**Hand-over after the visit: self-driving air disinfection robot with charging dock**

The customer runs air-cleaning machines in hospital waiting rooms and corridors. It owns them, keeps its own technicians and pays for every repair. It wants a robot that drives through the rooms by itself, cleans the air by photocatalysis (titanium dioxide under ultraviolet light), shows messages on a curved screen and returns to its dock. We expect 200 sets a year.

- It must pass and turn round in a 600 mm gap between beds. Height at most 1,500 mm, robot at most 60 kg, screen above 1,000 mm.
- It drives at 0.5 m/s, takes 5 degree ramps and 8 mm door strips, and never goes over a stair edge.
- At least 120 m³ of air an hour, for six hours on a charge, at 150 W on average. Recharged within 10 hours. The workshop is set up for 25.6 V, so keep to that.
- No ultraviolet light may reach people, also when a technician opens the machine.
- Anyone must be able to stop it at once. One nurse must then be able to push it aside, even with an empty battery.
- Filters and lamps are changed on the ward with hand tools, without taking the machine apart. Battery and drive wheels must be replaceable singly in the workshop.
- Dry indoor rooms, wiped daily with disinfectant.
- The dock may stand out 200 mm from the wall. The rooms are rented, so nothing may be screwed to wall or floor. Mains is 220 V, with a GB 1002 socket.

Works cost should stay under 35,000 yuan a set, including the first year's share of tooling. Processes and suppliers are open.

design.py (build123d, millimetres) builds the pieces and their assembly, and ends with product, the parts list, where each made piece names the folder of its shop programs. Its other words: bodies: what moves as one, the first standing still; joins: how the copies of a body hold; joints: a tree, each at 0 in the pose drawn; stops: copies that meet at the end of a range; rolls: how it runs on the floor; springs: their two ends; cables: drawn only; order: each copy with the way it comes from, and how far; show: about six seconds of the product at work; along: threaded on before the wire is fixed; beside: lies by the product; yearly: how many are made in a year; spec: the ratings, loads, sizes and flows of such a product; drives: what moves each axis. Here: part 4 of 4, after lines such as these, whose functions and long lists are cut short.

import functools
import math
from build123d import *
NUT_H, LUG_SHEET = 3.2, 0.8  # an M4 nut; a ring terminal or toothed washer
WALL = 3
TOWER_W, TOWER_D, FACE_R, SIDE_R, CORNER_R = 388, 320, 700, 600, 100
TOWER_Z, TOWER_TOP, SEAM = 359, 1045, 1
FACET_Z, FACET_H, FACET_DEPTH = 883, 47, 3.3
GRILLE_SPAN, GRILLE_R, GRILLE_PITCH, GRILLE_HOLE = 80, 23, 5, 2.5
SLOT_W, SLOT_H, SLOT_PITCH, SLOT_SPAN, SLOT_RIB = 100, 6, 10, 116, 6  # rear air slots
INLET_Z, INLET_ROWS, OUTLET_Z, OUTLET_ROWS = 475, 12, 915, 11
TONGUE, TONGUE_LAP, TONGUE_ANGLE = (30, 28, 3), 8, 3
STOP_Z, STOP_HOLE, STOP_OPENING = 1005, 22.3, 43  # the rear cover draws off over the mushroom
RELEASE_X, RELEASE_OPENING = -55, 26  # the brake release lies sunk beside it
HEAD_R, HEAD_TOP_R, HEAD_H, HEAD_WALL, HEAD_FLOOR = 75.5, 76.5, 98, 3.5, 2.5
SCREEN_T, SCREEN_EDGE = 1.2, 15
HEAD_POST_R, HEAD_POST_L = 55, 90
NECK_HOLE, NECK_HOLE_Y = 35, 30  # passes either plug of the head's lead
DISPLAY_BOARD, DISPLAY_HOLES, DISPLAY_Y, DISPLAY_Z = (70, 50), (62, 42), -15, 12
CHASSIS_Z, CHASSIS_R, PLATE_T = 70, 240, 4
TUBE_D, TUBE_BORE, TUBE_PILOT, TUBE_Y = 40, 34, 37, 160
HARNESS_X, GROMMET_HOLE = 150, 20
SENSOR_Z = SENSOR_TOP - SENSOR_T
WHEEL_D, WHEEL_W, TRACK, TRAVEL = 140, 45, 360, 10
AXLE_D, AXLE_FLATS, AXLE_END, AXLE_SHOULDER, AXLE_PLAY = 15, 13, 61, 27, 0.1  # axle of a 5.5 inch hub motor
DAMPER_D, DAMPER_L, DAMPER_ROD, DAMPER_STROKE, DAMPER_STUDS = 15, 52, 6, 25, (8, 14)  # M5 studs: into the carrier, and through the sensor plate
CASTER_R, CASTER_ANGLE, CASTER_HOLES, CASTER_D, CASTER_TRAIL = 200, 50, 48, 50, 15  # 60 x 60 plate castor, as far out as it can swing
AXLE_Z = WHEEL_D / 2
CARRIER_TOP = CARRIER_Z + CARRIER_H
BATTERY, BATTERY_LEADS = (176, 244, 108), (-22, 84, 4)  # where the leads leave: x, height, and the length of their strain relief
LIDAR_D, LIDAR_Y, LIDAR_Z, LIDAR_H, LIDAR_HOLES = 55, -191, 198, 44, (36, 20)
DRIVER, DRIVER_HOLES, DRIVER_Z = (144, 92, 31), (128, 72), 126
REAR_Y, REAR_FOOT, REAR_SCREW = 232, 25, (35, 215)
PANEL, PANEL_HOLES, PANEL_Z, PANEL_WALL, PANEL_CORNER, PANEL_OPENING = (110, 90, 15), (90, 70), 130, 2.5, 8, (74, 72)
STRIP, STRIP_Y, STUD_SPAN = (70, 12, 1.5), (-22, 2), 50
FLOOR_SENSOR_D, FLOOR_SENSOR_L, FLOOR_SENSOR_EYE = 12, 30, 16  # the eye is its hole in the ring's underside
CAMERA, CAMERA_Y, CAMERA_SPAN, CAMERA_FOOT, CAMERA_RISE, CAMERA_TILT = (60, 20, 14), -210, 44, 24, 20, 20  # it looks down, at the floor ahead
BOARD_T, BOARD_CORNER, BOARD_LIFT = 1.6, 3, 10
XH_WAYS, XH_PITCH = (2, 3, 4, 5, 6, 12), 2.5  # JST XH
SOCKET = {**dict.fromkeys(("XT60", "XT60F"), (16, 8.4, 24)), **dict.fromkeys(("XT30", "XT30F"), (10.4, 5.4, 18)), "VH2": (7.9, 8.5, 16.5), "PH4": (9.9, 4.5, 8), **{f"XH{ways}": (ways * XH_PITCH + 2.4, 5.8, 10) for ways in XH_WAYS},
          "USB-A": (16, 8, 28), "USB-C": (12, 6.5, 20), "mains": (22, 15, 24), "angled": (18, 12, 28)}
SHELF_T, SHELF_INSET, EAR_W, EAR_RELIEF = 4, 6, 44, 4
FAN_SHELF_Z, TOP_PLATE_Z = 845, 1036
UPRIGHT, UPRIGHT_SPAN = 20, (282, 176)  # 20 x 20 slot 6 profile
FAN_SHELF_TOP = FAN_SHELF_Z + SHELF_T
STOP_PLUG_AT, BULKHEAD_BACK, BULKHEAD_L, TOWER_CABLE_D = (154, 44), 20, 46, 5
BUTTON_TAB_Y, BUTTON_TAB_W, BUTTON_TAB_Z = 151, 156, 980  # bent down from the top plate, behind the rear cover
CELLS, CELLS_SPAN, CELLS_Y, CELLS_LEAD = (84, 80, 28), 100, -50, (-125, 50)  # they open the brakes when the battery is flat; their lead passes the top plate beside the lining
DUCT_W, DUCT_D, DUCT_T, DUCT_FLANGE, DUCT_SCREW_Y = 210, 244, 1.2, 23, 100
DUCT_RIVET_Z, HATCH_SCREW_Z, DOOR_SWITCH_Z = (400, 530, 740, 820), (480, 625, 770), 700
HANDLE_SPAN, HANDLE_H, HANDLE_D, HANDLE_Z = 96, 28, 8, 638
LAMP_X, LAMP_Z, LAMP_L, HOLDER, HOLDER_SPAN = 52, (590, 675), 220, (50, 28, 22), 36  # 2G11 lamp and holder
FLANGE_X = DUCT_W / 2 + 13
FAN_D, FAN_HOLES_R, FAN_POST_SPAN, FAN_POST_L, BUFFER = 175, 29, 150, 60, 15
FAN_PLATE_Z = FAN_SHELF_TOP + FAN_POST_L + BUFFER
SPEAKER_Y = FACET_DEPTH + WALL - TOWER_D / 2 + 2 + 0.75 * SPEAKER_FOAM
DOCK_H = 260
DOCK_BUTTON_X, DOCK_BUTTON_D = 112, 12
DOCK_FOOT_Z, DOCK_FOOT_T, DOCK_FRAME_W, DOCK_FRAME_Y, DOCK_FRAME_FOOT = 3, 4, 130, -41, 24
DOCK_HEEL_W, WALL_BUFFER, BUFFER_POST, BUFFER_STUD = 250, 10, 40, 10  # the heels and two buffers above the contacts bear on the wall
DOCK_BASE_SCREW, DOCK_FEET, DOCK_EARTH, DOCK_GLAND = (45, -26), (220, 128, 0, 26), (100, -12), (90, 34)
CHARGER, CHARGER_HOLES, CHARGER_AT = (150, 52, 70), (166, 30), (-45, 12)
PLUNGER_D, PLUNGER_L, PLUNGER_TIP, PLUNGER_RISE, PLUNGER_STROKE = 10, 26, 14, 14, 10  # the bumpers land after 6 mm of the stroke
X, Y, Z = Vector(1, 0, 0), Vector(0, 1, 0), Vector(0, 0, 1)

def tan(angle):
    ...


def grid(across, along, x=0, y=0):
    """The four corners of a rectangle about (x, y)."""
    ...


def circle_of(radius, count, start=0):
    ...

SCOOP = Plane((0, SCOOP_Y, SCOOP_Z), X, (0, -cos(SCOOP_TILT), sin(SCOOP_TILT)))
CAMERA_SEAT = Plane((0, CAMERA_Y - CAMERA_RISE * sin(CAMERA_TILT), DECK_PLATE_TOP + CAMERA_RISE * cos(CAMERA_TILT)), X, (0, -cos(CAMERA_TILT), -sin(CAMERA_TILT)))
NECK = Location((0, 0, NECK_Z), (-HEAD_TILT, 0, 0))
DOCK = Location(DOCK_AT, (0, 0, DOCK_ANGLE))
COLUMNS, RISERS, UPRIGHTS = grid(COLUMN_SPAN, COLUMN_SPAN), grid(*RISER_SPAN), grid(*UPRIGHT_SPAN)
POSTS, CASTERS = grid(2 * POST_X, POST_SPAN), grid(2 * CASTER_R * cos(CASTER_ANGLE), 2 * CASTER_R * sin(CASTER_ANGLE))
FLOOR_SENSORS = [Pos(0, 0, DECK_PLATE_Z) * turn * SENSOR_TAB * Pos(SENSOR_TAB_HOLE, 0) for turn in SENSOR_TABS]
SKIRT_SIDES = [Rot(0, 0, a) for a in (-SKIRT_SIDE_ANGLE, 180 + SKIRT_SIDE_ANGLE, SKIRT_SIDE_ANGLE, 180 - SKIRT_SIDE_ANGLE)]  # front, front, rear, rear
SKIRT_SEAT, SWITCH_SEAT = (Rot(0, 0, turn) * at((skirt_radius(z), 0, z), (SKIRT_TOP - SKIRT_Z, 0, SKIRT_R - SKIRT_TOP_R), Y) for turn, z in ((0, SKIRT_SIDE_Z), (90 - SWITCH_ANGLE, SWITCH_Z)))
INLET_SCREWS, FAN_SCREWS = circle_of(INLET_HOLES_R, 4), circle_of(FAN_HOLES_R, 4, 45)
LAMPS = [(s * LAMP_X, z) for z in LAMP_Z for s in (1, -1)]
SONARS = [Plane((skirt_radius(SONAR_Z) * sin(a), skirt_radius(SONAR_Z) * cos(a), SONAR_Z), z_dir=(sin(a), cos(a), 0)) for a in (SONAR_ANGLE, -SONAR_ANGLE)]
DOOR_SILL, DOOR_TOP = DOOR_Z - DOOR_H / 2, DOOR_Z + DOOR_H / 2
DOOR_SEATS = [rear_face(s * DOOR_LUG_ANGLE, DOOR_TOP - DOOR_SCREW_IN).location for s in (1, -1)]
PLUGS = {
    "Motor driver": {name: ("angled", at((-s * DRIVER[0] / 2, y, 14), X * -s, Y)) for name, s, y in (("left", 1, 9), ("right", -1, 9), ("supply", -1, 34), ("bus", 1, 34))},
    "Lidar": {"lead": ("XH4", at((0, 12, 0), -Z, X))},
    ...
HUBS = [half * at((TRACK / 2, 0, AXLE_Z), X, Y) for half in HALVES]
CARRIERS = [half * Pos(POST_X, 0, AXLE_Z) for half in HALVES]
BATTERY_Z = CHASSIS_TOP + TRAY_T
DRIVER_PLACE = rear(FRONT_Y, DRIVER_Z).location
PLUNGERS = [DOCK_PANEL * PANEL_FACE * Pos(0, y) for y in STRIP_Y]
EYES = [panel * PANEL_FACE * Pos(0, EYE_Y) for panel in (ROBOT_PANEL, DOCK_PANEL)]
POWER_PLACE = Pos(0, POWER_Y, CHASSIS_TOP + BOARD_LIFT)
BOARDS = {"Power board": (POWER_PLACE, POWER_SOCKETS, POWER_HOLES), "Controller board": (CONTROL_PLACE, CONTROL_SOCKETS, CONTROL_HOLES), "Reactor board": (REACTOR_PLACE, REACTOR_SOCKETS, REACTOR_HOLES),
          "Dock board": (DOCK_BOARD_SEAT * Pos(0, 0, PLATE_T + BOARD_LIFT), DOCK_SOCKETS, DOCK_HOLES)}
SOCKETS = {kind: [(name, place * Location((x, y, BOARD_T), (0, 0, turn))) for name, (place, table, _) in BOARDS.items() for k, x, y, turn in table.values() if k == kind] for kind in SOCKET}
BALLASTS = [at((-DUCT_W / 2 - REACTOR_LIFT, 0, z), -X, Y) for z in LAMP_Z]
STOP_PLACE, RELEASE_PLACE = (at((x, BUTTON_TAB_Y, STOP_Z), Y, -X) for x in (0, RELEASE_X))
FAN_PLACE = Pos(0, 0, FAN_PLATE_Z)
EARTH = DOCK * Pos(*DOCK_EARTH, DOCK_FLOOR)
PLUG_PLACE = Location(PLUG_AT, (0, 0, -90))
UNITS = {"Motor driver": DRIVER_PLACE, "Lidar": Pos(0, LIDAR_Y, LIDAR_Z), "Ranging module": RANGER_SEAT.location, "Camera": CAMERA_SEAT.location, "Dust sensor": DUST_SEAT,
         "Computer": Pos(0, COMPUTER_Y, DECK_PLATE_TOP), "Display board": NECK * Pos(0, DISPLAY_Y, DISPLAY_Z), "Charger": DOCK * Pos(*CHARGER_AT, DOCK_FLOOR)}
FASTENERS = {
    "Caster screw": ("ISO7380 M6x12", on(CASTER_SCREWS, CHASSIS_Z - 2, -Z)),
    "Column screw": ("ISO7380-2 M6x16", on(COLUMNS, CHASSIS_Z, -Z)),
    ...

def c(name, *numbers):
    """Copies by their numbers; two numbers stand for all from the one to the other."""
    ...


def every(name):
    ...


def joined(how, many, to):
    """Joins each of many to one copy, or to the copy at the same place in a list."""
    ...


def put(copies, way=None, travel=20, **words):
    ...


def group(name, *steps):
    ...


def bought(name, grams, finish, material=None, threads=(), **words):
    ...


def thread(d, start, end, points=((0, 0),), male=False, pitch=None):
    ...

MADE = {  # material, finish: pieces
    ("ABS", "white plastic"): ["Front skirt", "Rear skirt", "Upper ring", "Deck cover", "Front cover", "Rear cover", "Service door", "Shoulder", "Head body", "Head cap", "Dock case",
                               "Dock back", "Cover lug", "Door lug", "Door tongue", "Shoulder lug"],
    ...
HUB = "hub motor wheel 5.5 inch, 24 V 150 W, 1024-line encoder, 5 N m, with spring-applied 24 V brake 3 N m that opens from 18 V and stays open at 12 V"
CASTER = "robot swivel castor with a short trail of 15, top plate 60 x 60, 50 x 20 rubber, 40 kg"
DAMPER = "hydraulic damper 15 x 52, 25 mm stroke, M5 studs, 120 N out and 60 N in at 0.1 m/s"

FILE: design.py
PLUNGER = "spring-loaded charging contact, M10 barrel with M4 terminal stud, 10 mm stroke, 4 to 10 N, 10 A"
FAN = "backward-curved centrifugal fan 175 mm on its brushless outer-rotor motor, 24 V 30 W, with speed input and output"
LAMP = "UV-C lamp 2G11 18 W, ozone-free"
STOP = "emergency stop switch for a 22 mm hole, red mushroom on a yellow collar, twist release, 2 NC, 3 A"
BOUGHT = {
    **{name: {"bought": standard} for name, (standard, _) in FASTENERS.items()},
    **{name: bought(f"flanged button head socket screw M{d} x {long}, 10.9, zinc plated, to ISO 7380-2", round(0.006 * d * d * (long + d), 1), "zinc steel", "zinc steel", thread(d, 0, -long, male=True))
       for name, (standard, _) in FASTENERS.items() if standard.startswith("ISO7380-2") for d, long in [map(int, standard.split(" M")[1].split("x"))]},
    "Display screw": {"bought": "TAPPING 2.9x9.5"}, "Board standoff": {"bought": "STANDOFF M3x14"}, "Wall standoff": {"bought": "STANDOFF M3x8"},
    **{name: {"bought": f"CLINCH M{d}"} for d, names in ((3, ("Ranging nut", "Speaker nut", "Dust sensor nut")), (4, ("Panel clinch nut", "Hatch nut", "Dock case nut")), (6, ("Caster nut",))) for name in names},
    "Stud": {"bought": "STUD M4x12"}, "Terminal nut": {"bought": "ISO4032 M4"}, "Counter nut": {"bought": "ISO4032 M4"}, "Buffer nut": {"bought": "ISO10511 M4"},
    "Insert": {"bought": "INSERT M4x6"}, "Rubber foot": {"bought": "FOOT 10x3"}, "Bumper": {"bought": "FOOT 16x8"}, "Cable gland": {"bought": "GLAND M12"},
    "Door magnet": {"bought": "MAGNET 10x3"}, "Door keeper": {"bought": "ISO7089 M4"}, "Damper washer": {"bought": "ISO7089 M5"}, "Damper nut": {"bought": "ISO10511 M5"},
    "Damper body": bought(DAMPER, 45, "black paint", "steel", thread(5, 0, -DAMPER_STUDS[0], male=True)), "Damper rod": bought(DAMPER, 16, "chrome", "steel", thread(5, 0, DAMPER_STUDS[1], male=True)),
    "Guide pin": bought("self-clinching pilot pin 6 x 40, flush ribbed collar, pointed, stainless", 8, "stainless steel", "stainless steel 304"),
    "Hatch handle": bought("bow handle, 96 between centres, 28 high, tapped M4, aluminium", 18, "aluminium", "aluminium", thread(4, 0, 10, [(0, HANDLE_SPAN / 2), (0, -HANDLE_SPAN / 2)])),
    "Wall buffer": bought("rubber stop buffer 15 x 10, type D, one stud M4 x 6", 4, "black rubber", "rubber", thread(4, 0, -6, male=True)),
    "Buffer post": bought("male-female hexagon standoff M4 x 40 + 10, 7 across flats, brass", 14.4, "brass", "brass", thread(4, -1.05, -BUFFER_STUD, male=True) + thread(4, BUFFER_POST, BUFFER_POST - BUFFER_STUD)),
    "Gland nut": bought("lock nut for a cable gland M12 x 1.5, nylon", 1, "black plastic", "PA6", thread(12, -WALL, -WALL - 4, pitch=1.5)),
    "Tower washer": bought("large or penny washer ISO7093 M6, 18 x 1.6, zinc steel", 2.8, "zinc steel", "zinc steel"),
    "Hatch washer": bought("thick washer DIN 7349 M4, 12 x 4.3 x 1.6, stainless", 1.2, "stainless steel", "stainless steel 304"),
    **{name: bought("cable tie 3.6 x 140, nylon, 180 N", 0.3, "black plastic", "PA6", flexible=True) for name in ("Cable tie", "Upright tie")},
    "Door washer": bought("captive EPDM washer for M4, 9 x 4 x 1", 0.1, "grey rubber", "rubber EPDM"),
    "Rivet": bought("blind rivet 3.2 x 6, dome, aluminium, grip 1.5 to 3.5", 0.3, "aluminium", "aluminium", set=True),
    "Grommet": bought("rubber grommet for a 20 mm hole, 20 x 15, 4 mm panel", 2.2, "black rubber", "rubber", flexible=True),
    "Sealing grommet": bought("slit rubber grommet for a 20 mm hole and one 5 mm cable, 4 mm panel", 3.4, "black rubber", "rubber", flexible=True),
    "Guide bush": bought("flanged composite bush 12 x 14 x 12, flange 20", 4.9, "tin-plated steel", "mild steel strip with sintered bronze and PTFE lining"),
    "Rubber buffer": bought("rubber buffer mount 15 x 15 M4, two studs 10 mm", 8, "black rubber", "rubber", thread(4, 0, -10, male=True) + thread(4, BUFFER, BUFFER + 10, male=True)),
    **{name: bought(f"male-female hexagon standoff M4 x {long} + 8, 7 across flats, brass", round(0.36 * long), "brass", "brass", thread(4, 0, -8, male=True) + thread(4, long, long - 12))
       for name, long in (("Fan standoff", FAN_POST_L), ("Head post", HEAD_POST_L))},
    "Caster plate": bought(CASTER, 86, "zinc steel", "zinc steel"), "Caster fork": bought(CASTER, 93, "zinc steel", "zinc steel"), "Caster wheel": bought(CASTER, 33, "grey rubber", "rubber"),
    "Hub axle": bought(HUB, 145, "steel", "steel C45"), "Hub stator": bought(HUB, 660, "steel", "electrical steel M400-50A"), "Hub winding": bought(HUB, 380, "copper", "copper"),
    "Hub encoder": bought(HUB, 6, "green plastic", "FR4"), "Hub bearing inner ring": bought(HUB, 11, "steel", "bearing steel 100Cr6"), "Hub bearing outer ring": bought(HUB, 20, "steel", "bearing steel 100Cr6"),
    "Hub rotor": bought(HUB, 320, "black paint", "aluminium A380"), "Hub back iron": bought(HUB, 340, "steel", "mild steel S235"),
    "Hub magnets": bought(HUB, 146, "nickel", "NdFeB"), "Hub cover": bought(HUB, 120, "black paint", "aluminium A380"),
    "Hub brake body": bought(HUB, 400, "steel", "mild steel S235"), "Hub brake plate": bought(HUB, 85, "steel", "mild steel S235"), "Hub brake lining": bought(HUB, 10, "black", "friction lining"),
    "Tyre": bought(HUB, 250, "black rubber", "rubber"),
    "Battery": bought("LiFePO4 battery pack 25.6 V 40 Ah, with protection board (BMS), thermistor and 30 A fuse", 8200, "#1f4f9c plastic"),
    "Motor driver": bought("two-channel servo driver for hub motors, 24 V, 15 A a channel, CAN, with enable input and two brake outputs that fall to 12 V once the brake is open", 420, "black anodised aluminium", "aluminium", thread(4, 0, 8, grid(*DRIVER_HOLES))),
    "Computer": bought("fanless navigation computer 12 V 15 W, Wi-Fi, USB and Ethernet", 520, "black anodised aluminium", "aluminium"),
    "Lidar": bought("time-of-flight lidar, 360 degrees, 25 m, 5 V 2 W", 120, "black plastic", "PC", thread(3, 0, 6, grid(*LIDAR_HOLES))),
    "Ranging module": bought("infrared ranging module with three lenses, 5 V 0.5 W", 18, "black plastic", "ABS"),
    "Camera": bought("depth camera, USB 5 V 2 W", 30, "black plastic", "ABS", thread(3, 0, 6, [(CAMERA_SPAN / 2, 0), (-CAMERA_SPAN / 2, 0)])),
    "Ultrasonic sensor": bought("ultrasonic ranging sensor, with spring clips for a 20 mm hole and a plug at its back, 12 V, RS485", 14, "white plastic", "ABS"),
    "Floor sensor": bought("infrared time-of-flight drop sensor, M12 barrel, 3 degree beam, 50 to 1000 mm, 100 readings a second, 12 V, RS485", 12, "black plastic", "PC", thread(12, 0, 20, male=True, pitch=1)),
    "Floor sensor nut": bought("panel nut M12 x 1, 17 across flats", 1, "black plastic", "PA6", thread(12, 0, 4, pitch=1)),
    "Docking receiver": bought("infrared docking receiver, 19 mm panel mount, 12 V, RS485", 15, "black plastic", "PC", thread(19, 0, -12, male=True, pitch=1)),
    "Dust sensor": bought("laser fine-dust sensor, 5 V 0.5 W", 25, "#2a6fc0 plastic", "ABS"),
    **{f"{kind}{end} connector": bought(f"{kind} board socket with {contacts}, and its plug, {amps} A", grams, "yellow plastic", "PA6")
       for kind, amps, grams in (("XT60", 30, 7), ("XT30", 15, 2)) for end, contacts in (("", "pins"), ("F", "sleeves"))},
    "VH2 connector": bought("JST VH board socket with its plug, 2 ways, 10 A", 1.4, "white plastic", "PA6"), "PH4 connector": bought("JST PH board socket with its plug, 4 ways, 2 A", 0.4, "white plastic", "PA6"),
    **{f"XH{ways} connector": bought(f"JST XH board socket with its plug, {ways} ways, 3 A", round(0.145 * ways, 1), "white plastic", "PA6") for ways in XH_WAYS},
    "Bulkhead connector": bought("round panel connector M19 with its screwed plug, 8 ways, 5 A, for panels to 6 mm", 60, "nickel", "zinc alloy", thread(19, 0, -12, male=True, pitch=1)),
    "Power switch": bought("latching main switch, 19 mm stainless barrel, 36 V 5 A", 25, "stainless steel", "stainless steel 304", thread(19, 0, -12, male=True, pitch=1)),
    "Release button": bought("momentary push button, normally open, 19 mm stainless barrel, 36 V 5 A", 22, "stainless steel", "stainless steel 304", thread(19, 0, -12, male=True, pitch=1)),
    "Release cells": bought("covered holder with eight CR123A lithium cells in series, 24 V 1.5 Ah, with 2 A fuse and diode", 180, "black plastic", "ABS"),
    "Beacon": bought("infrared docking beacon, 19 mm panel mount, 5 V", 15, "black plastic", "PC", thread(19, 0, -12, male=True, pitch=1)),
    "Panel nut": bought("panel nut M19 x 1, 22 across flats", 4, "nickel", "brass", thread(19, 0, -3, pitch=1)),
    "Dock contact barrel": bought(PLUNGER, 12, "nickel", "brass", thread(10, 0, -PLUNGER_L, male=True, pitch=0.75) + thread(4, -PLUNGER_L, -PLUNGER_L - 8, male=True)),
    "Dock contact": bought(PLUNGER, 8, "nickel", "brass"), "Dock contact nut": bought("panel nut M10 x 0.75, 13 across flats", 1, "nickel", "brass", thread(10, -PANEL_WALL, -PANEL_WALL - 2.5, pitch=0.75)),
    "Dock button": bought("lit latching push button, 12 mm barrel, 36 V 2 A", 6, "#e0502e plastic", "stainless steel 304", thread(12, 0, -12, male=True, pitch=0.75)),
    "Dock button nut": bought("panel nut M12 x 0.75, 14 across flats", 1, "nickel", "brass", thread(12, -WALL, -WALL - 3, pitch=0.75)),
    "Stop button body": bought(STOP, 14, "yellow plastic", "PA6", thread(22, -13, -0.5, male=True, pitch=1.5)), "Stop button head": bought(STOP, 14, "red plastic", "PA6"),
    "Stop button nut": bought(STOP, 4, "grey plastic", "PA6", thread(22, -SHELF_T, -SHELF_T - 6, pitch=1.5)), "Stop button contacts": bought(STOP, 28, "grey plastic", "PA6"),
    "Door switch": bought("plunger door switch, M10 barrel, 5 A", 8, "black plastic", "PA6", thread(10, 0, -8, male=True, pitch=0.75)),
    "Door switch nut": bought("panel nut M10 x 0.75, 13 across flats", 1, "nickel", "brass", thread(10, -DUCT_T, -DUCT_T - 2.5, pitch=0.75)),
    **{name: bought("crimp ring terminal for an M4 stud", 0.7, "tin", "copper") for name in ("Earth lug", "Ring terminal")},
    "Toothed lock washer": bought("serrated lock washer DIN 6798 A, M4", 0.1, "zinc steel", "zinc steel"),
    "Coarse filter": bought("pleated G4 air filter cassette 207 x 244 x 25", 110, "white plastic", "PP"),
    "Carbon filter": bought("activated carbon filter cassette 207 x 244 x 25", 450, "black plastic", "PP"),
    "Catalyst panel": bought("aluminium honeycomb cassette coated with titanium dioxide, 207 x 244 x 25", 190, "aluminium", "aluminium"),
    "Inlet screen": bought("woven stainless insect mesh, cut to 110 x 128", 6, "stainless steel", "stainless steel 304", flexible=True),
    "Lamp holder": bought("lamp holder 2G11, ceramic, with brass M3 inserts", 45, "white", "ceramic", thread(3, 0, 8, [(HOLDER_SPAN / 2, 0), (-HOLDER_SPAN / 2, 0)])),

    "Lamp base": bought(LAMP, 22, "white plastic", "PBT-GF30"), "Lamp tubes": bought(LAMP, 45, "clear", "glass"),
    "Ballast": bought("electronic ballast 24 V DC for two 18 W lamps", 110, "aluminium", "aluminium"),
    "Fan stator": bought(FAN, 380, "steel", "steel", thread(4, 0, -6, FAN_SCREWS)), "Impeller": bought(FAN, 270, "black plastic", "PA6-GF30"),
    "Inlet ring": bought("inlet ring for a 175 mm centrifugal fan, galvanised", 95, "zinc steel", "galvanised steel DX51D"),
    "Speaker": bought("square-framed speaker 2 inch, 4 ohm 5 W", 106, "black paper", "zinc steel"),
    "Curved screen": bought("flexible AMOLED touch screen 8.5 inch, 5 V 3 W", 28, "#c9b3dc plastic", "PC"),
    "Display board": bought("display driver module with audio amplifier, 12 V 3 W", 30, "green plastic", "FR4"),
    "Charger": bought("enclosed LiFePO4 charger, 100 to 240 V in with fuse, 29.2 V 5 A out", 620, "aluminium", "aluminium"),
    "Mains plug": bought("mains plug GB 1002, 10 A, moulded on its lead", 35, "black plastic", "PVC"),
}

# The sprung drive units: the hub's fixed parts ride with the carrier
SIDES = {"left": 1, "right": 2}
HUB_FIXED = {side: [*c("Hub axle", k), *c("Hub stator", k), *c("Hub winding", k), *c("Hub encoder", k), *c("Hub brake body", k), *c("Hub brake plate", k), *c("Hub bearing inner ring", 2 * k - 1, 2 * k)] for side, k in SIDES.items()}
HUB_TURNING = {side: [*c("Hub rotor", k), *c("Hub back iron", k), *c("Hub magnets", k), *c("Hub cover", k), *c("Hub brake lining", k), *c("Tyre", k), *c("Hub bearing outer ring", 2 * k - 1, 2 * k)] for side, k in SIDES.items()}
CASTER_NAMES = ["front left caster", "rear left caster", "front right caster", "rear right caster"]
STOP_PARTS = ["Stop button body-1", "Stop button head-1"]
CONNECTORS = {name: [f"{kind} connector-{k}" for kind, places in SOCKETS.items() for k, (owner, _) in enumerate(places, 1) if owner == name] for name in BOARDS}

bodies, joints, stops, drives, springs = {"frame": ["Chassis plate-1"]}, [], [], [], []
for (name, k), hub, carrier in zip(SIDES.items(), HUBS, CARRIERS):
    bodies[f"{name} carrier"] = [*c("Wheel carrier", k), *c("Axle cap", k), *c("Clamp screw", 2 * k - 1, 2 * k), *c("Guide bush", 2 * k - 1, 2 * k), *c("Guide bush", 2 * k + 3, 2 * k + 4), *c("Damper body", k), *HUB_FIXED[name]]
    bodies[f"{name} wheel"] = HUB_TURNING[name]
    joints += [{"name": f"{name} suspension", "type": "slide", "on": "frame", "moves": f"{name} carrier", "at": carrier.position, "axis": Z, "range": [-TRAVEL, TRAVEL], "holds_by": "load"},
               {"name": f"{name} wheel", "type": "hinge", "on": f"{name} carrier", "moves": f"{name} wheel", "at": hub.position, "axis": X}]
    stops += [{"joint": f"{name} suspension", "at": -TRAVEL, "between": [f"Guide bush-{2 * k + 3}", f"Bump ring-{2 * k - 1}"]},
              {"joint": f"{name} suspension", "at": TRAVEL, "between": [f"Guide bush-{2 * k - 1}", f"Bump ring-{2 * k + 3}"]}]
    drives.append({"joint": f"{name} wheel", "by": [f"Hub stator-{k}", f"Hub magnets-{k}"], "rated": 5, "peak": 9.5, "speed": 490, "brake": True})
    springs += [{"copy": f"Wheel spring-{n}", "from": [f"{name} carrier", [*POSTS[n - 1], CARRIER_TOP]], "to": ["frame", [*POSTS[n - 1], SENSOR_Z]]} for n in (2 * k - 1, 2 * k)]
for k, (name, (x, y)) in enumerate(zip(CASTER_NAMES, CASTERS), 1):
    bodies[f"{name} fork"], bodies[f"{name} wheel"] = c("Caster fork", k), c("Caster wheel", k)
    joints += [{"name": f"{name} swivel", "type": "hinge", "on": "frame", "moves": f"{name} fork", "at": [x, y, CHASSIS_Z], "axis": Z},
               {"name": f"{name} wheel", "type": "hinge", "on": f"{name} fork", "moves": f"{name} wheel", "at": [x, y + CASTER_TRAIL, CASTER_D / 2], "axis": X}]
bodies["impeller"], bodies["stop button"] = ["Impeller-1"], ["Stop button head-1"]
joints += [{"name": "fan", "type": "hinge", "on": "frame", "moves": "impeller", "at": FAN_PLACE.position, "axis": -Z},  # clockwise from above, so that the blades' tips trail
           {"name": "stop button", "type": "slide", "on": "frame", "moves": "stop button", "at": STOP_PLACE.position, "axis": -Y, "range": [0, 5], "holds_by": STOP_PARTS}]
drives.append({"joint": "fan", "by": ["Fan stator-1", "Impeller-1"], "rated": 0.07, "peak": 0.12, "speed": 16800})
for k, (name, place) in enumerate(zip(("lower dock contact", "upper dock contact"), PLUNGERS), 1):
    bodies[name] = c("Dock contact", k)
    joints.append({"name": name, "type": "slide", "on": "frame", "moves": name, "at": place.position, "axis": -Plane(place).z_dir, "range": [0, PLUNGER_STROKE], "holds_by": c("Dock contact barrel", k) + c("Dock contact", k)})
    stops.append({"joint": name, "at": PLUNGER_STROKE, "between": c("Dock contact", k) + c("Dock contact barrel", k)})

joins = [
    *joined("press", c("Board standoff", 1, 4), "Chassis plate-1"), *joined("press", c("Board standoff", 5, 8), "Deck plate-1"), *joined("press", c("Board standoff", 9, 12), "Dock frame-1"),
    *joined("press", c("Caster nut", 1, 16), "Chassis plate-1"), *joined("press", c("Ranging nut", 1, 2), "Front bracket-1"), *joined("press", c("Speaker nut", 1, 8), "Speaker bracket-1"),
    *joined("press", c("Panel clinch nut", 1, 8), ["Rear bracket-1"] * 4 + ["Dock frame-1"] * 4), *joined("press", c("Dock case nut", 1, 2), "Dock frame-1"),
    *joined("press", c("Guide bush", 1, 8), c("Wheel carrier", 1, 1, 2, 2, 1, 1, 2, 2)),
    *joined("glue", c("Bump ring", 1, 4), "Chassis plate-1"), *joined("glue", c("Bump ring", 5, 8), c("Guide post", 1, 4)),
    *joined("glue", c("Strap pad", 1, 2), c("Battery strap", 1, 2)),
    *[join for name, copies in CONNECTORS.items() for join in joined("solder", copies, f"{name}-1")],
    *joined("snap", c("Ultrasonic sensor", 1, 2), "Rear skirt-1"), *joined("press", c("Stud", 1, 5), [*c("Charging strip", 1, 2, 1, 2), "Dock foot-1"]),
    ["Camera window-1", "Upper ring-1", "glue"], ["Shelf seal-1", "Fan shelf-1", "glue"],
    *joined("snap", c("Grommet", 1, 2), "Tower floor-1"), *joined("snap", c("Sealing grommet", 1, 2), "Fan shelf-1"), ["Sealing grommet-3", "Top plate-1", "snap"],
    *joined("rests", c("Cable tie", 1, 2), c("Grommet", 1, 2)),  # each is drawn tight on its cables, and hangs their weight on the grommet
    *joined("tie", c("Upright tie", 1, 5), c("Upright", 1, 1, 2, 3, 3)),
    *joined("weld", c("Rail", 1, 10), ["Left duct side-1"] * 5 + ["Right duct side-1"] * 5),  # spot welds
    *joined("press", c("Dust sensor nut", 1, 2), "Left duct side-1"), *joined("press", c("Guide pin", 1, 2), "Hatch-1"),
    *joined("press", c("Hatch nut", 1, 6), ["Left duct side-1", "Right duct side-1"] * 3), *joined("press", c("Wall standoff", 1, 8), ["Left duct side-1"] * 4 + ["Right duct side-1"] * 4),
    *joined("press", c("Lamp base", 1, 4), c("Lamp holder", 1, 4)),  # the pins latch in the holder's spring contacts, and pull out by hand
    *joined("glue", ["Hatch gasket-1", *c("Hatch washer", 1, 6), *c("Lamp pad", 1, 4)], "Hatch-1"), ["Acoustic lining-1", "Top plate-1", "glue"], *joined("glue", c("Speaker ring", 1, 2), c("Speaker", 1, 2)),
    *joined("glue", c("Cover lug", 1, 16), ["Front cover-1"] * 6 + ["Rear cover-1"] * 6 + ["Front cover-1"] * 2 + ["Rear cover-1"] * 2), *joined("glue", c("Door lug", 1, 2), "Rear cover-1"),
    *joined("glue", c("Door tongue", 1, 4), ["Service door-1"] * 2 + ["Rear cover-1"] * 2), *joined("glue", c("Door magnet", 1, 2), c("Door lug", 1, 2)), *joined("glue", c("Door keeper", 1, 2), "Service door-1"),
    *joined("press", c("Insert", 1, 5), c("Door lug", 1, 2) + ["Head cap-1"] * 3),  # knurled and melted in
    *joined("glue", c("Inlet screen", 1, 2), "Service door-1"), *joined("glue", c("Shoulder lug", 1, 2), "Shoulder-1"), ["Curved screen-1", "Head body-1", "glue"],
    *joined("glue", c("Rubber foot", 1, 4), "Dock foot-1"), *joined("glue", c("Bumper", 1, 4), "Contact panel-2"), ["Dock top-1", "Dock case-1", "glue"],
]

HEAD_UP, DOCK_BACK = Plane(NECK).z_dir, Plane(DOCK).y_dir


def board_group(name):
    return group(name, put(f"{name}-1"), put(CONNECTORS[name], Plane(BOARDS[name][0]).z_dir))


def drive_unit(name, k):
    return group(f"{name} drive unit", put(c("Wheel carrier", k)), put(c("Guide bush", 2 * k - 1, 2 * k), Z), put(c("Guide bush", 2 * k + 3, 2 * k + 4), -Z),
                 put(HUB_FIXED[name] + HUB_TURNING[name], -Z, 140), put(c("Axle cap", k), -Z, 80), put(c("Clamp screw", 2 * k - 1, 2 * k), -Z, 35), put(c("Damper body", k) + c("Damper rod", k), Z, 60))


def duct_wall(name, k, way, *more):
    return group(f"{name} wall", put(f"{name} duct side-1"), put(c("Wall standoff", 4 * k - 3, 4 * k), -way), put(c("Hatch nut", k, k + 2, k + 4), -Y, 10), put(c("Rail", 5 * k - 4, 5 * k), -way), *more)


order = [
    # Chassis
    put("Chassis plate-1"), put(c("Board standoff", 1, 4), -Z), put(c("Caster nut", 1, 16), Z),
    *[put(c("Caster plate", k) + c("Caster fork", k) + c("Caster wheel", k), -Z) for k in (1, 2, 3, 4)], put(every("Caster screw"), -Z, 13),
    put(c("Column", 1, 4), Z), put(every("Column screw"), -Z), put("Battery tray-1", Z),
    *[step for k in (1, 2) for step in (group(f"strap {k}", put(c("Battery strap", k)), put(c("Strap pad", k), -Z, 130)), put(f"@strap {k}", Z, 140))], put(every("Strap screw"), Z),
    put("Battery-1", -Y, 380), put("Battery stop-1", Z), put(every("Battery stop screw"), Z, 10),
    group("front", put("Front bracket-1"), put(c("Ranging nut", 1, 2), -SCOOP.z_dir, 5), put("Lidar-1", Z), put(every("Lidar screw"), -Z, 8), put("Ranging module-1", SCOOP.z_dir), put(every("Ranging screw"), SCOOP.z_dir),
          put("Motor driver-1", Y), put(every("Driver screw"), -Y, 10)),
    put("@front", Z, 140), group("rear", put("Rear bracket-1"), put(c("Panel clinch nut", 1, 4), -Y, 5)), put("@rear", Z), put(c("Skirt bracket", 1, 4), Z), put(every("Bracket screw"), Z, 10),
    board_group("Power board"), put("@Power board", Z, 130), put(c("Board screw", 1, 4), Z),
    put(c("Bump ring", 1, 4), Z), *[step for name, k in SIDES.items() for step in (drive_unit(name, k), put(f"@{name} drive unit", Z, 210))],
    *[step for k in (1, 2, 3, 4) for step in (group(f"post {k}", put(c("Guide post", k)), put(c("Bump ring", k + 4), -Z, 115)), put(f"@post {k}", Z, 140))],
    put(every("Post foot screw"), -Z), put(c("Wheel spring", 1, 4), Z, 50), put("Sensor plate-1", Z, 60), put(every("Post head screw"), Z, 30),
    put(c("Damper washer", 1, 2), Z), put(c("Damper nut", 1, 2), Z), put("Cable tube-1", Z),
    # Skirt, deck and their covers
    *[group(f"strip {k}", put(c("Charging strip", k)), put(c("Stud", k) + c("Stud", k + 2), Y)) for k in (1, 2)],
    group("contacts", put("Contact panel-1"), put("@strip 1", Y), put("@strip 2", Y), put(c("Terminal nut", 1, 4), -Y), put(c("Ring terminal", 1, 2), -Y), put(c("Counter nut", 1, 2), -Y),
          put("Docking receiver-1", Y, 30), put("Panel nut-1", -Y, 30)),
    put("@contacts", Y, 50), put(c("Panel screw", 1, 4), Y, 25), put(c("Pillar", 1, 4), Z),
    group("rear skirt", put("Rear skirt-1"), *[put(c("Ultrasonic sensor", k), plane.z_dir, 30) for k, plane in enumerate(SONARS, 1)],
          put("Power switch-1", Plane(SWITCH_SEAT).z_dir, 40), put("Panel nut-3", -Plane(SWITCH_SEAT).z_dir, 40)),
    put("Front skirt-1", -Y, 260), put("@rear skirt", Y, 260), put(every("Skirt screw"), Z, 10), *[put(c("Skirt side screw", k), Plane(turn * SKIRT_SEAT).z_dir) for k, turn in enumerate(SKIRT_SIDES, 1)],
    board_group("Controller board"),
    group("ring", put("Upper ring-1"), put("Camera window-1", -Y)),
    group("camera", put("Camera bracket-1"), put("Camera-1", CAMERA_SEAT.z_dir, 30), put(every("Camera screw"), -CAMERA_SEAT.z_dir, 10)),
    group("deck", put("Deck plate-1"), put(c("Board standoff", 5, 8), -Z),
          *[put(c(name, k), Plane(place).z_dir * way, 35) for k, place in enumerate(FLOOR_SENSORS, 1) for name, way in (("Floor sensor", -1), ("Floor sensor nut", 1))],
          put(c("Riser", 1, 4), Z), put(every("Riser screw"), -Z), put("@ring", -Z, 80), put(every("Ring screw"), -Z),
          put("@camera", Z, 70), put("Computer-1", Z, 70), put(every("Deck screw"), Z), put("@Controller board", Z, 70), put(c("Board screw", 5, 8), Z)),
    put("@deck", Z), put(every("Pillar screw"), Z, 70), put("Deck cover-1", Z, 70), put(c("Module pad", 1, 4), Z),
    # Reactor and tower frame
    duct_wall("Left", 1, X, put(c("Dust sensor nut", 1, 2), X, 5), put("Dust sensor-1", -X), put(every("Dust sensor screw"), -X)), duct_wall("Right", 2, -X), board_group("Reactor board"),
    group("duct", put("Duct front-1"), put(c("Lamp holder", 1, 4), Y), put(every("Holder screw"), -Y), put("@Left wall", Y), put("@Right wall", Y), put(c("Rivet", 1, 8), -Y, 10),
          put(c("Baffle", 1, 2), Y, 260), put("Lintel-1", Y, 50), put(c("Rivet", 9, 14), X, 10), put(c("Rivet", 15, 20), -X, 10),
          put("Door switch-1", Y, 30), put("Door switch nut-1", path=[Y * -40, X * 40]),
          put("@Reactor board", X), put(c("Board screw", 9, 12), X), put(c("Ballast", 1, 2), -X), put(every("Ballast screw"), -X)),
    group("fan", put("Fan plate-1"), put(["Fan stator-1", "Impeller-1"], -Z), put(every("Fan screw"), Z)),
    group("speakers", put("Speaker bracket-1"), put(c("Speaker nut", 1, 8), Y, 5), put(c("Speaker", 1, 2), -Y, 40), put(every("Speaker screw"), -Y), put(c("Speaker ring", 1, 2), -Y)),
    group("shelf", put("Fan shelf-1"), put(c("Sealing grommet", 1, 2), Z), put("Bulkhead connector-1", Z, 25), put("Panel nut-4", -Z, 25), put("Shelf seal-1", Z, 60),
          put("Inlet ring-1", Z), put(every("Inlet screw"), Z), put(c("Fan standoff", 1, 4), Z), put(c("Rubber buffer", 1, 4), Z),
          put("@fan", Z, 80), put(c("Buffer nut", 1, 4), Z), put("@speakers", Z, 80), put(every("Shelf screw"), Z)),
    group("top", put("Top plate-1"), put("Sealing grommet-3", Z), put("Release cells-1", Z), put(every("Cells screw"), Z, 10), put("Bulkhead connector-2", Z, 25), put("Panel nut-5", -Z, 25), put("Acoustic lining-1", -Z, 70),
          put(STOP_PARTS, Y), put("Stop button nut-1", -Y), put("Stop button contacts-1", -Y), put("Release button-1", Y, 40), put("Panel nut-6", -Y, 40)),
    group("tower", put("Tower floor-1"), put(c("Grommet", 1, 2), Z), put("@duct", Z, 60), *[put(c("Duct screw", k, k + 1), path=[Z * 50, way * 80]) for k, way in ((1, X), (3, -X))], put("@shelf", Z, 50),
          *[put(c("Duct screw", k, k + 1), path=[Z * -90, way * 120]) for k, way in ((5, X), (7, -X))], put(c("Upright", 1, 4), Z, 600), put(c("Upright screw", 1, 4), -Z), put("@top", Z, 70), put(c("Upright screw", 5, 8), Z)),
    put("@tower", Z), *[put(c(name, k, k + 1), path=[Z * 60, way * 80]) for name in ("Tower washer", "Tower screw") for k, way in ((1, X), (3, -X))],
    put(c("Cable tie", 1, 2) + c("Upright tie", 1, 5), in_place="tied"), put("Floor lid-1", path=[Z * 20, Y * 260]), put(every("Lid screw"), Z, 10),
    put(["Coarse filter-1", "Carbon filter-1", *c("Catalyst panel", 1, 3)], Y, 260), *[put(c("Lamp base", k) + c("Lamp tubes", k), Y, 240) for k in (1, 2, 3, 4)],
    group("hatch", put("Hatch-1"), put(c("Guide pin", 1, 2), Y, 45), put("Hatch handle-1", Y), put(every("Handle screw"), -Y), put(["Hatch gasket-1", *c("Lamp pad", 1, 4)], -Y, 45), put(c("Hatch washer", 1, 6), -Y)),
    # Covers and head
    group("front cover", put("Front cover-1"), put(c("Cover lug", 1, 2, 3, 13), -X), put(c("Cover lug", 4, 5, 6, 14), X)), put("@front cover", -Y, 200),
    group("rear cover", put("Rear cover-1"), put(c("Cover lug", 7, 8, 9, 15), -X), put(c("Cover lug", 10, 11, 12, 16), X), put(c("Door lug", 1, 2) + c("Door tongue", 3, 4), -Y),
          *[put(c("Door magnet", k), -Plane(seat).z_dir, 10) for k, seat in enumerate(DOOR_SEATS, 1)],
          *[put(c("Insert", k), Plane(seat).z_dir, 10) for k, seat in enumerate(DOOR_SEATS, 1)]),
    put("@rear cover", Y, 200), put(c("Lug screw", 1, 3) + c("Lug screw", 7, 9), X), put(c("Lug screw", 4, 6) + c("Lug screw", 10, 12), -X),
    group("cap", put("Head cap-1"), put(c("Insert", 3, 5), -HEAD_UP), put(c("Head post", 1, 3), -HEAD_UP)),
    group("head", put("Head body-1"), put("Curved screen-1", -Plane(NECK).y_dir, 70), put("Display board-1", HEAD_UP, 100), put(c("Display screw", 1, 4), HEAD_UP), put("@cap", HEAD_UP, 110)),
    group("shoulder", put("Shoulder-1"), put(c("Shoulder lug", 1, 2), -Z, 30), put("@head", HEAD_UP), put(every("Head screw"), -HEAD_UP)),  # the head's lead drops through the neck, plug first
    put("@shoulder", Z, 50), put(c("Shoulder screw", 1, 2), X), put(c("Shoulder screw", 3, 4), -X),
    put("Side strip-1", X), put("Side strip-2", -X), put(c("Strip screw", 1, 3), X), put(c("Strip screw", 4, 6), -X),
    put("@hatch", Y, 120), put(every("Hatch screw"), Y),
    group("door", put("Service door-1"), put(c("Inlet screen", 1, 2) + c("Door tongue", 1, 2) + c("Door keeper", 1, 2), -Y)),
    put("@door", turn={"at": [0, TOWER_D / 2, DOOR_SILL + SEAM], "axis": -X, "angle": 8}, path=[Z * (TONGUE_LAP + 4), Y * 60]),
    *[put(c(name, k), Plane(seat).z_dir) for name in ("Door washer", "Door screw") for k, seat in enumerate(DOOR_SEATS, 1)],
    # Dock
    group("dock panel", put("Contact panel-2"), *[put(c("Dock contact barrel", k) + c("Dock contact", k), -DOCK_BACK, 40) for k in (1, 2)], put(c("Dock contact nut", 1, 2), DOCK_BACK, 40),
          put(c("Ring terminal", 3, 4), DOCK_BACK), put(c("Counter nut", 3, 4), DOCK_BACK), put(c("Bumper", 1, 4), -DOCK_BACK), put("Beacon-1", -DOCK_BACK, 30), put("Panel nut-2", DOCK_BACK, 30)),
    group("dock top", put("Dock top-1"), put("Dock button-1", Z, 25), put("Dock button nut-1", -Z)),
    group("dock case", put("Dock case-1"), put("Cable gland-1", DOCK_BACK), put("Gland nut-1", -DOCK_BACK), put("@dock top", Z, 30)),
    board_group("Dock board"),
    group("dock frame", put("Dock frame-1"), put(c("Panel clinch nut", 5, 8), DOCK_BACK, 5), put(c("Dock case nut", 1, 2), -DOCK_BACK, 5), put(c("Board standoff", 9, 12), -DOCK_BACK),
          put("@Dock board", path=[DOCK_BACK * 10, Plane(DOCK).x_dir * 130]), put(c("Board screw", 13, 16), DOCK_BACK, 10)),
    group("dock", put("Dock foot-1"), put("Stud-5", -Z), put("Toothed lock washer-1", Z), put("Earth lug-1", Z), put("Terminal nut-5", Z),
          put(c("Rubber foot", 1, 4), -Z), put("Charger-1", Z), put(every("Charger screw"), Z),
          put("@dock frame", -DOCK_BACK, 120), put(every("Dock frame screw"), Z, 10), put("@dock case", Z, 270), put("@dock panel", -DOCK_BACK, 40), put(c("Panel screw", 5, 8), -DOCK_BACK, 25),
          # The mains lead is drawn in through the gland; it and the leads of button, contacts and beacon are connected through the window, and the back goes on last
          put("Dock back-1", DOCK_BACK), put(every("Dock case screw"), DOCK_BACK), put(c("Buffer post", 1, 2), DOCK_BACK), put(c("Wall buffer", 1, 2), DOCK_BACK)),
    put("@dock", Z, 300), put("Mains plug-1", Z),
]


def cable(d, finish, *path, place=Location(), sprung=None):
    """A cable in straight runs with round corners; its first bend rides on the body sprung, if one is given."""
    points, through = [(place * Pos(p)).position for p in path], []
    ways = [(b - a).normalized() for a, b in zip(points, points[1:])]
    for corner, before, after in zip(points[1:], ways, ways[1:]):
        reach = BEND * max(d, 2) * tan(before.get_angle(after) / 2)
        through += [(corner - before * reach, before), (corner + after * reach, after)]
    through = [(points[0], ways[0]), *through, (points[-1], ways[-1])]
    if sprung:
        del through[3]
    return {"d": d, "finish": finish + " rubber", "through": [[sprung if sprung and k < 3 else "frame", p, way] for k, (p, way) in enumerate(through)]}


def way_out(place, kind, reach, beside=0):
    """From a plug's end to a point reach beyond it; beside: along the row of its pins."""
    return [(place * Pos(beside, 0, SOCKET[kind][2] + z)).position for z in (0, reach)]


def plug(board, name, lift, beside=0):
    """The way out of a board's plug, up to a height over the board."""
    place, table, _ = BOARDS[board + " board"]
    kind, x, y, turn = table[name]
    return way_out(place * Location((x, y, BOARD_T), (0, 0, turn)), kind, lift - BOARD_T - SOCKET[kind][2], beside)


def lead(unit, name, reach, place=None):
    """The way out of a bought unit's plug."""
    kind, seat = PLUGS[unit][name]
    return way_out((place or UNITS[unit]) * seat, kind, reach)


def driver_plug(name):
    """Where the cable leaves one of the driver's angled plugs, toward the rear, in the lane beside the battery."""
    kind, seat = PLUGS["Motor driver"][name]
    middle = (DRIVER_PLACE * seat).position
    return Vector(math.copysign(LANE_X, middle.X), middle.Y + SOCKET[kind][1] / 2 - 0.6, middle.Z)


def tube(lane, low, high):
    """A run up the cable tube, in one of eight lanes round its middle, or in the middle."""
    x, y = (0, 0) if lane is None else circle_of(TUBE_BORE / 2 - 6, 8)[lane]
    return [(x, TUBE_Y + y, low), (x, TUBE_Y + y, high)]


def in_head(*points):
    return [(NECK * Pos(p)).position for p in points]


def in_dock(*points):
    return [(DOCK * Pos(p)).position for p in points]


def brake_lead(name, rise):
    """Two cores that leave one of the driver's plugs beside its cable, and run along the battery."""
    start = driver_plug(name) + Z * rise
    return [start, (start.X, 150, start.Z)]


def tied(upright):
    """The place of a lead on the face of an upright, under its ties."""
    x, y = UPRIGHTS[upright]
    return x, y - math.copysign(UPRIGHT + TOWER_CABLE_D, y) / 2


def round_duct(s, z, end):
    """A run outside the upright at the side s, and round the duct's corner to its front."""
    return [(s * 161, -101, z), (s * 122, -138.5, z), (end, -138.5, z)]


BEND = 3.3  # radius, in diameters
OVER_BATTERY, LANE_X = 196, 95
STOP_BACK, LAMP_INLET, BALLAST_REACH = BUTTON_TAB_Y - 47, -DUCT_D / 2 - 4, 16
FAN_LANE, STOP_LANE, HEAD_LANE = (tied(k) for k in range(3))
SLOT_X = (UPRIGHT_SPAN[0] - UPRIGHT) / 2 + 1.5
LUG_X, LUG_Y = 17, LUG_SHEET + 1.4  # the mouth of a ring terminal
STRIP_LUG = (LUG_X - STUD_SPAN / 2, REAR_Y + PANEL[2] - PANEL_WALL - NUT_H - LUG_Y)
PLUNGER_LUG_Y = DOCK_FRAME_Y - PANEL[2] + PLUNGER_L + LUG_Y
HEAD_PLUG_TOP, HEAD_PLUG_BACK = (TOP_PLATE_Z + SHELF_T + z for z in (BULKHEAD_L, -BULKHEAD_BACK))
LOOP_X, LOOP_Z = 95, (1107, 1148)  # slack under the shoulder, so that it lifts far enough for a hand to reach the head's plug
CHARGER_END = CHARGER_AT[0] + CHARGER[0] / 2
LEAD_D = 6.5
LEAD_ON_FLOOR = [(-258, -325), (-258, 15), (-333, -76), (-370, -38), (-255, 48), (-280, 102), (-370, 8), (-406, 47), (-275, 125), (-300, 168), (-405, 86), (-430, 126), (-310, 190), (-330, 248)]

# Rails
#   25.6 V, 30 A    battery, through its own fuse and its two leads to the power board
#   25.6 V, 20 A    drives: fuse and two relays in series on the power board, the first bridged by the precharge resistor; drive cable to the motor driver
#   25.6 V, 7.5 A   tower: main relay and fuse on the power board, tower cable to the reactor board (lamps 3.2 A, fan 1.3 A)
#   25.6 V, 1.5 A   brake release: its own fuse and diode on the power board, straight from the battery; release cable to the button and back
#   24 V, 0.8 A     release cells: through their own fuse and diode to the release button, and nothing else, when the battery is flat
#   12 V, 3 A       converter on the power board, behind the main relay, which the power switch works and a comparator drops at 23.7 V: computer, and through it the display;
#                   controller and bus sensors
#   5 V and 3.3 V   regulators on the controller, reactor and dock boards, and the computer's USB ports
#   29.2 V, 5 A     the dock's charger, always on, feeds the dock board and through it the beacon; the board's relay closes on the contacts only while it
#                   measures the robot's 10k across them and the dock button is on, and opens when the current stops; then strips, fuse and diodes to the battery
# Loads and inputs
#   hub motors, Hall sensors and encoders: motor driver, by the two hub cables; the controller leads it on CAN
#   brakes, 0.4 A each: two cores of each hub cable go on to the power board, where diodes join the driver's two outputs, 24 V to open and 12 V to hold, and the release button;
#   release button: while it is held the robot can be pushed, with the stop pressed, the power switch off or the battery flat; the motors stay dead
#   stop button, by its plug in the fan shelf and the reactor board: one contact feeds the coils of both drive relays and the driver's enable input,
#                   through the tower and link cables; the other feeds the fan and the lamps' interlock
#   door switch: feeds the coil of the lamp relay and the gate of the soft-start transistor in series with it; ballasts: relay and transistor; lamps: ballasts
#   the controller reads the stop and the drive rail, the reactor board the stop, the door switch, the lamp rail and the lamps' current;
#                   after a stop or an open hatch they keep their relays off until a reset on the screen, and refuse it if a relay has stuck
#   fan, its speed signal and the dust sensor: reactor board
#   floor sensors: the controller stops the drives when one reads 40 mm long, or falls silent; from 0.6 m/s that takes 160 mm at most, and they look 184 mm ahead at least;
#                   down a slope, which the tilt sensor on its board finds, the controller keeps to 0.4 m/s
#   sonars, floor sensors, docking receiver and reactor board: controller, on RS485; lidar, ranging module, camera, controller and display board: computer
#   screen: display board; speakers: display board, through the head's plug in the top plate
cables = [
    *[cable(5, finish, (BATTERY_LEADS[0] + beside, BATTERY[1] / 2 + BATTERY_LEADS[2], BATTERY_Z + BATTERY_LEADS[1]), *plug("Power", "battery", BATTERY_Z + BATTERY_LEADS[1] - POWER_PLACE.position.Z, beside)[::-1])
      for finish, beside in (("black", -3.6), ("red", 3.6))],
    cable(7, "red", *plug("Power", "drives", 76), (-LANE_X, 128, driver_plug("supply").Z), driver_plug("supply")),
    *[cable(6.5, "black", (s * (TRACK / 2 - AXLE_END), 0, AXLE_Z), (s * LANE_X, 0, AXLE_Z), (s * LANE_X, 0, driver_plug(name).Z), driver_plug(name), sprung=f"{name} carrier") for name, s in zip(SIDES, (1, -1))],
    *[cable(3, finish, (*STRIP_LUG, PANEL_Z + y), (4, STRIP_LUG[1], PANEL_Z + y), (4, 219, PANEL_Z + y), *plug("Power", "charge", y + 62, beside)[::-1])
      for finish, y, beside in zip(("black", "red"), STRIP_Y, (-2.5, 2.5))],
    cable(3, "grey", *[(SWITCH_SEAT * Pos(0, 0, z)).position for z in (-30, -45)], (130, 136, 120), *plug("Power", "switch", 28)[::-1]),
    cable(3, "black", *[(EYES[0] * Pos(0, 0, z)).position for z in (-20, -34)], *plug("Power", "docking", 60)[::-1]),
    cable(3, "blue", *brake_lead("bus", -5.5), *plug("Power", "driver brakes", 50)[::-1]),
    cable(3, "blue", *brake_lead("left", 6), (LANE_X, 170, 141), *plug("Power", "left brake", 38)[::-1]),
    cable(3, "blue", *brake_lead("right", 6), (-50, 185, 135), (40, 185, 108), *plug("Power", "right brake", 24)[::-1]),
    # Up the cable tube to the deck
    cable(5, "red", *plug("Power", "computer", 62), *tube(0, 183, 280), (48, 100, 280), *lead("Computer", "supply", 20)[::-1]),
    cable(6, "grey", *plug("Power", "link", 34), *tube(1, 160, 311), *plug("Controller", "link", 49)[::-1]),
    cable(4, "grey", driver_plug("bus"), (LANE_X, 140, driver_plug("bus").Z), (40, 140, 168), *tube(7, 186, 288), (10, 100, 288), *plug("Controller", "driver", 26)[::-1]),
    cable(3.5, "black", *lead("Lidar", "lead", 14), (-52, -179, 174), (-58, -172, OVER_BATTERY), (-58, -130, OVER_BATTERY), *tube(5, OVER_BATTERY, 270), (12, 100, 270), *lead("Computer", "lidar", 20)[::-1]),
    cable(3.5, "black", *lead("Ranging module", "lead", 14), (52, -185, 170), (58, -172, OVER_BATTERY), (58, -130, OVER_BATTERY), *tube(6, OVER_BATTERY, 270), (32, 100, 270), *lead("Computer", "ranger", 20)[::-1]),
    *[cable(3.5, "black", *[plane.from_local_coords((0, 0, z)) for z in (-22, -44)], *tube(lane, 172, z), *plug("Controller", f"{name} sonar", z - 262)[::-1])
      for name, plane, lane, z in zip(SIDES, SONARS, (None, 4), (297, 298))],
    *[cable(3, "black", *[(place * Pos(0, 0, FLOOR_SENSOR_L + z)).position for z in (0, 22)], *on_way, *plug("Controller", name, lift)[::-1])
      for place, name, lift, on_way in zip(FLOOR_SENSORS, ("front left", "rear left", "front right", "rear right"), (45, 45, 45, 58), ([], [(60, 40, 309)], [], [(-80, 70, 320)]))],
    cable(4, "black", *lead("Camera", "lead", 5), *lead("Computer", "camera", 5)[::-1]),
    cable(4, "grey", *lead("Computer", "controller", 20), (-108, -40, 302), *plug("Controller", "computer", 40)[::-1]),
    # Up the tower
    cable(6, "red", *plug("Power", "tower", 40), *tube(3, 170, 323), (110, 30, 323), (HARNESS_X, -3, 323), (HARNESS_X, -3, 520), *plug("Reactor", "supply", 41)[::-1]),
    cable(4.5, "grey", *plug("Controller", "tower", 38), (HARNESS_X, 3.5, 300), (HARNESS_X, 3.5, 520), *plug("Reactor", "bus", 30)[::-1]),
    cable(3, "blue", *plug("Power", "release", 64), (45, 185, 160), *tube(2, 190, 326), (120, 34, 326), *[(HARNESS_X + 4.3, y, z) for y, z in ((22, 326), (1, 326), (1, 400))],
          *[(STOP_PLUG_AT[0], STOP_PLUG_AT[1] + 4, z) for z in (470, FAN_SHELF_TOP - BULKHEAD_BACK)]),
    cable(4, "yellow", *plug("Reactor", "stop", 30), (*STOP_PLUG_AT, 770), (*STOP_PLUG_AT, FAN_SHELF_TOP - BULKHEAD_BACK)),
    # Past the fan, every lead is tied to an upright and has too little slack to reach the wheel
    cable(TOWER_CABLE_D, "yellow", (*STOP_PLUG_AT, FAN_SHELF_TOP + BULKHEAD_L), (*STOP_PLUG_AT, 915), (*STOP_LANE, 950), (*STOP_LANE, STOP_Z), (5, STOP_LANE[1], STOP_Z), (5, STOP_BACK, STOP_Z)),
    cable(3, "blue", (-5, STOP_BACK, STOP_Z), (-5, 90, STOP_Z), (RELEASE_X, 90, STOP_Z), (RELEASE_X, BUTTON_TAB_Y - 30, STOP_Z)),  # three cores of the stop's lead go on to the release button; one is the cells' return
    cable(TOWER_CABLE_D, "blue", *[(x, y, TOP_PLATE_Z + SHELF_T + 22) for x, y in ((-CELLS[0] / 2, CELLS_Y), (CELLS_LEAD[0], CELLS_Y), CELLS_LEAD)],
          (*CELLS_LEAD, STOP_Z), (RELEASE_X - 5, 80, STOP_Z), (RELEASE_X - 5, BUTTON_TAB_Y - 30, STOP_Z)),
    cable(TOWER_CABLE_D, "black", *plug("Reactor", "fan", 30), (HARNESS_X, 0, 780), (HARNESS_X, 0, 868), (*FAN_LANE, 890), (*FAN_LANE, 994), (0, 0, 943), (0, 0, FAN_PLATE_Z)),
    cable(3, "grey", *lead("Dust sensor", "lead", 22), *plug("Reactor", "dust", 24)[::-1]),
    *[cable(2, "yellow", (FLANGE_X + s, DUCT_D / 2 - 26, DOOR_SWITCH_Z), (FLANGE_X + s, 75, DOOR_SWITCH_Z), (138 + s, 51 + s, 680), *plug("Reactor", "door", 25 + s, -s)[::-1]) for s in (1.5, -1.5)],
    cable(4.5, "red", *plug("Reactor", "lamps", 48), *round_duct(1, 624.5, 0)[:2], *round_duct(-1, 624.5, 0)[1::-1], (-165, -50, 624.5), *lead("Ballast", "supply", BALLAST_REACH, BALLASTS[0])[::-1]),
    cable(4, "red", *lead("Ballast", "through", BALLAST_REACH, BALLASTS[0]), *lead("Ballast", "through", BALLAST_REACH, BALLASTS[1])[::-1]),
    *[cable(3.5, "white", *out, *round_duct(-1, out[0].Z, x - 40), (x, -142, z), (x, LAMP_INLET, z))
      for x, z in LAMPS for out in [lead("Ballast", "left" if x > 0 else "right", BALLAST_REACH, BALLASTS[LAMP_Z.index(z)])]],
    # To the head
    cable(TOWER_CABLE_D, "black", *lead("Computer", "head", 40), (-HARNESS_X, 0, 275), (-HARNESS_X, 0, 868), (*HEAD_LANE, 890), (*HEAD_LANE, 1000),
          (0, NECK_HOLE_Y + 3, 1000), (0, NECK_HOLE_Y + 3, HEAD_PLUG_BACK)),
    *[cable(1.6, finish, (s * (GRILLE_SPAN / 2 + 20), SPEAKER_Y + 25, FACET_Z + k), (s * 100, SPEAKER_Y + 25, FACET_Z + k), (s * 118, y, 890 + k), (s * SLOT_X, y, 898), (s * SLOT_X, y, 980), (s * 118, y, 990 - k),
            (s * (2 - k), NECK_HOLE_Y - 5, 990 - k), (s * (2 - k), NECK_HOLE_Y - 5, HEAD_PLUG_BACK))  # they rise in an upright's slot, under its ties
      for s in (1, -1) for finish, k in (("red", 1), ("black", -1)) for y in [k - UPRIGHT_SPAN[1] / 2]],
    cable(6, "black", (0, NECK_HOLE_Y, HEAD_PLUG_TOP), (0, NECK_HOLE_Y, LOOP_Z[0]), (LOOP_X, 0, LOOP_Z[0]), (LOOP_X, 0, LOOP_Z[1]), (0, NECK_HOLE_Y - 5, LOOP_Z[1]),
          *in_head((0, NECK_HOLE_Y, 56)), *lead("Display board", "lead", 26)[::-1]),
    cable(0.3, "#c07a20", (0, SCREEN_T - HEAD_TOP_R, HEAD_H - 5), (0, -32, HEAD_H - 5), (0, -32, DISPLAY_Z + BOARD_T + 6), place=NECK),
    # In the dock
    cable(LEAD_D, "black", *lead("Charger", "mains", DOCK_GLAND[0] - CHARGER_END - SOCKET["mains"][2]), *in_dock((DOCK_GLAND[0], 110, DOCK_GLAND[1])), *[(x, y, LEAD_D / 2) for x, y in LEAD_ON_FLOOR],
          *[(PLUG_PLACE * Pos(0, y, 10)).position for y in (80, 41)]),
    cable(2.5, "green", (CHARGER_END - DOCK_EARTH[0], 5, 20), (-55, 5, 20), (-35, 0, LUG_SHEET + LUG_Y), (-LUG_X, 0, LUG_SHEET + LUG_Y), place=EARTH),
    cable(5, "red", *lead("Charger", "output", 20), *in_dock((68, 12, 150)), *plug("Dock", "charger", 39)[::-1]),

    *[cable(3, finish, *in_dock((LUG_X, PLUNGER_LUG_Y, PANEL_Z + y), (x, PLUNGER_LUG_Y, PANEL_Z + y), (x, 4, PANEL_Z + y + 30)), *plug("Dock", "contacts", 31, beside)[::-1])
      for finish, y, x, beside in zip(("black", "red"), STRIP_Y, (28, 38), (-2.5, 2.5))],
    cable(3, "grey", *[(EYES[1] * Pos(0, 0, z)).position for z in (-20, -50)], *plug("Dock", "beacon", 24)[::-1]),
    cable(3, "grey", *in_dock((DOCK_BUTTON_X, 0, DOCK_H - 18), (DOCK_BUTTON_X, 0, 200), (75, 34, 165), (-8, 34, 160)), *plug("Dock", "button", 32)[::-1]),  # it hangs down to the window
]

product = {
    "name": "Photocatalytic air disinfection robot",
    "yearly": 200,
    "pieces": {**{name: {"folder": name.lower().replace(" ", "_"), "material": material, "finish": finish} for (material, finish), names in MADE.items() for name in names}, **BOUGHT},
    "bodies": bodies, "joins": joins, "joints": joints, "stops": stops, "drives": drives, "springs": springs, "cables": cables, "order": order,
    "rolls": {"along": -Y, "wheels": [[f"{name} wheel", f"Tyre-{k}"] for name, k in SIDES.items()] + [[f"{name} wheel", f"Caster wheel-{k}"] for k, name in enumerate(CASTER_NAMES, 1)]},
    "beside": ["Dock foot-1", "Mains plug-1"],
    "show": [{"light": True, "seconds": 0.5}, {"move": {"roll": 220, "fan": 2160}, "seconds": 2.5},
             {"move": {"left suspension": TRAVEL, "right suspension": TRAVEL, "fan": 2880}, "seconds": 0.6},
             {"move": {"left suspension": 0, "right suspension": 0, "fan": 3600, **{f"{name} swivel": 180 for name in CASTER_NAMES}}, "seconds": 0.8},
             {"move": {"roll": 0, "fan": 5760}, "seconds": 2}],
    "spec": {"grams": 53000,  # an estimate: 50 kg for the robot and 3 kg for its dock
             "volts": 25.6, "watts": 150, "run_hours": 6,
             "flows": [{"of": "air", "in": [SLOT_SPAN / 2, DUCT_D / 2 + 20, INLET_Z - 40], "out": [SLOT_SPAN / 2, DUCT_D / 2 + 20, OUTLET_Z], "bore": 6}]},
}
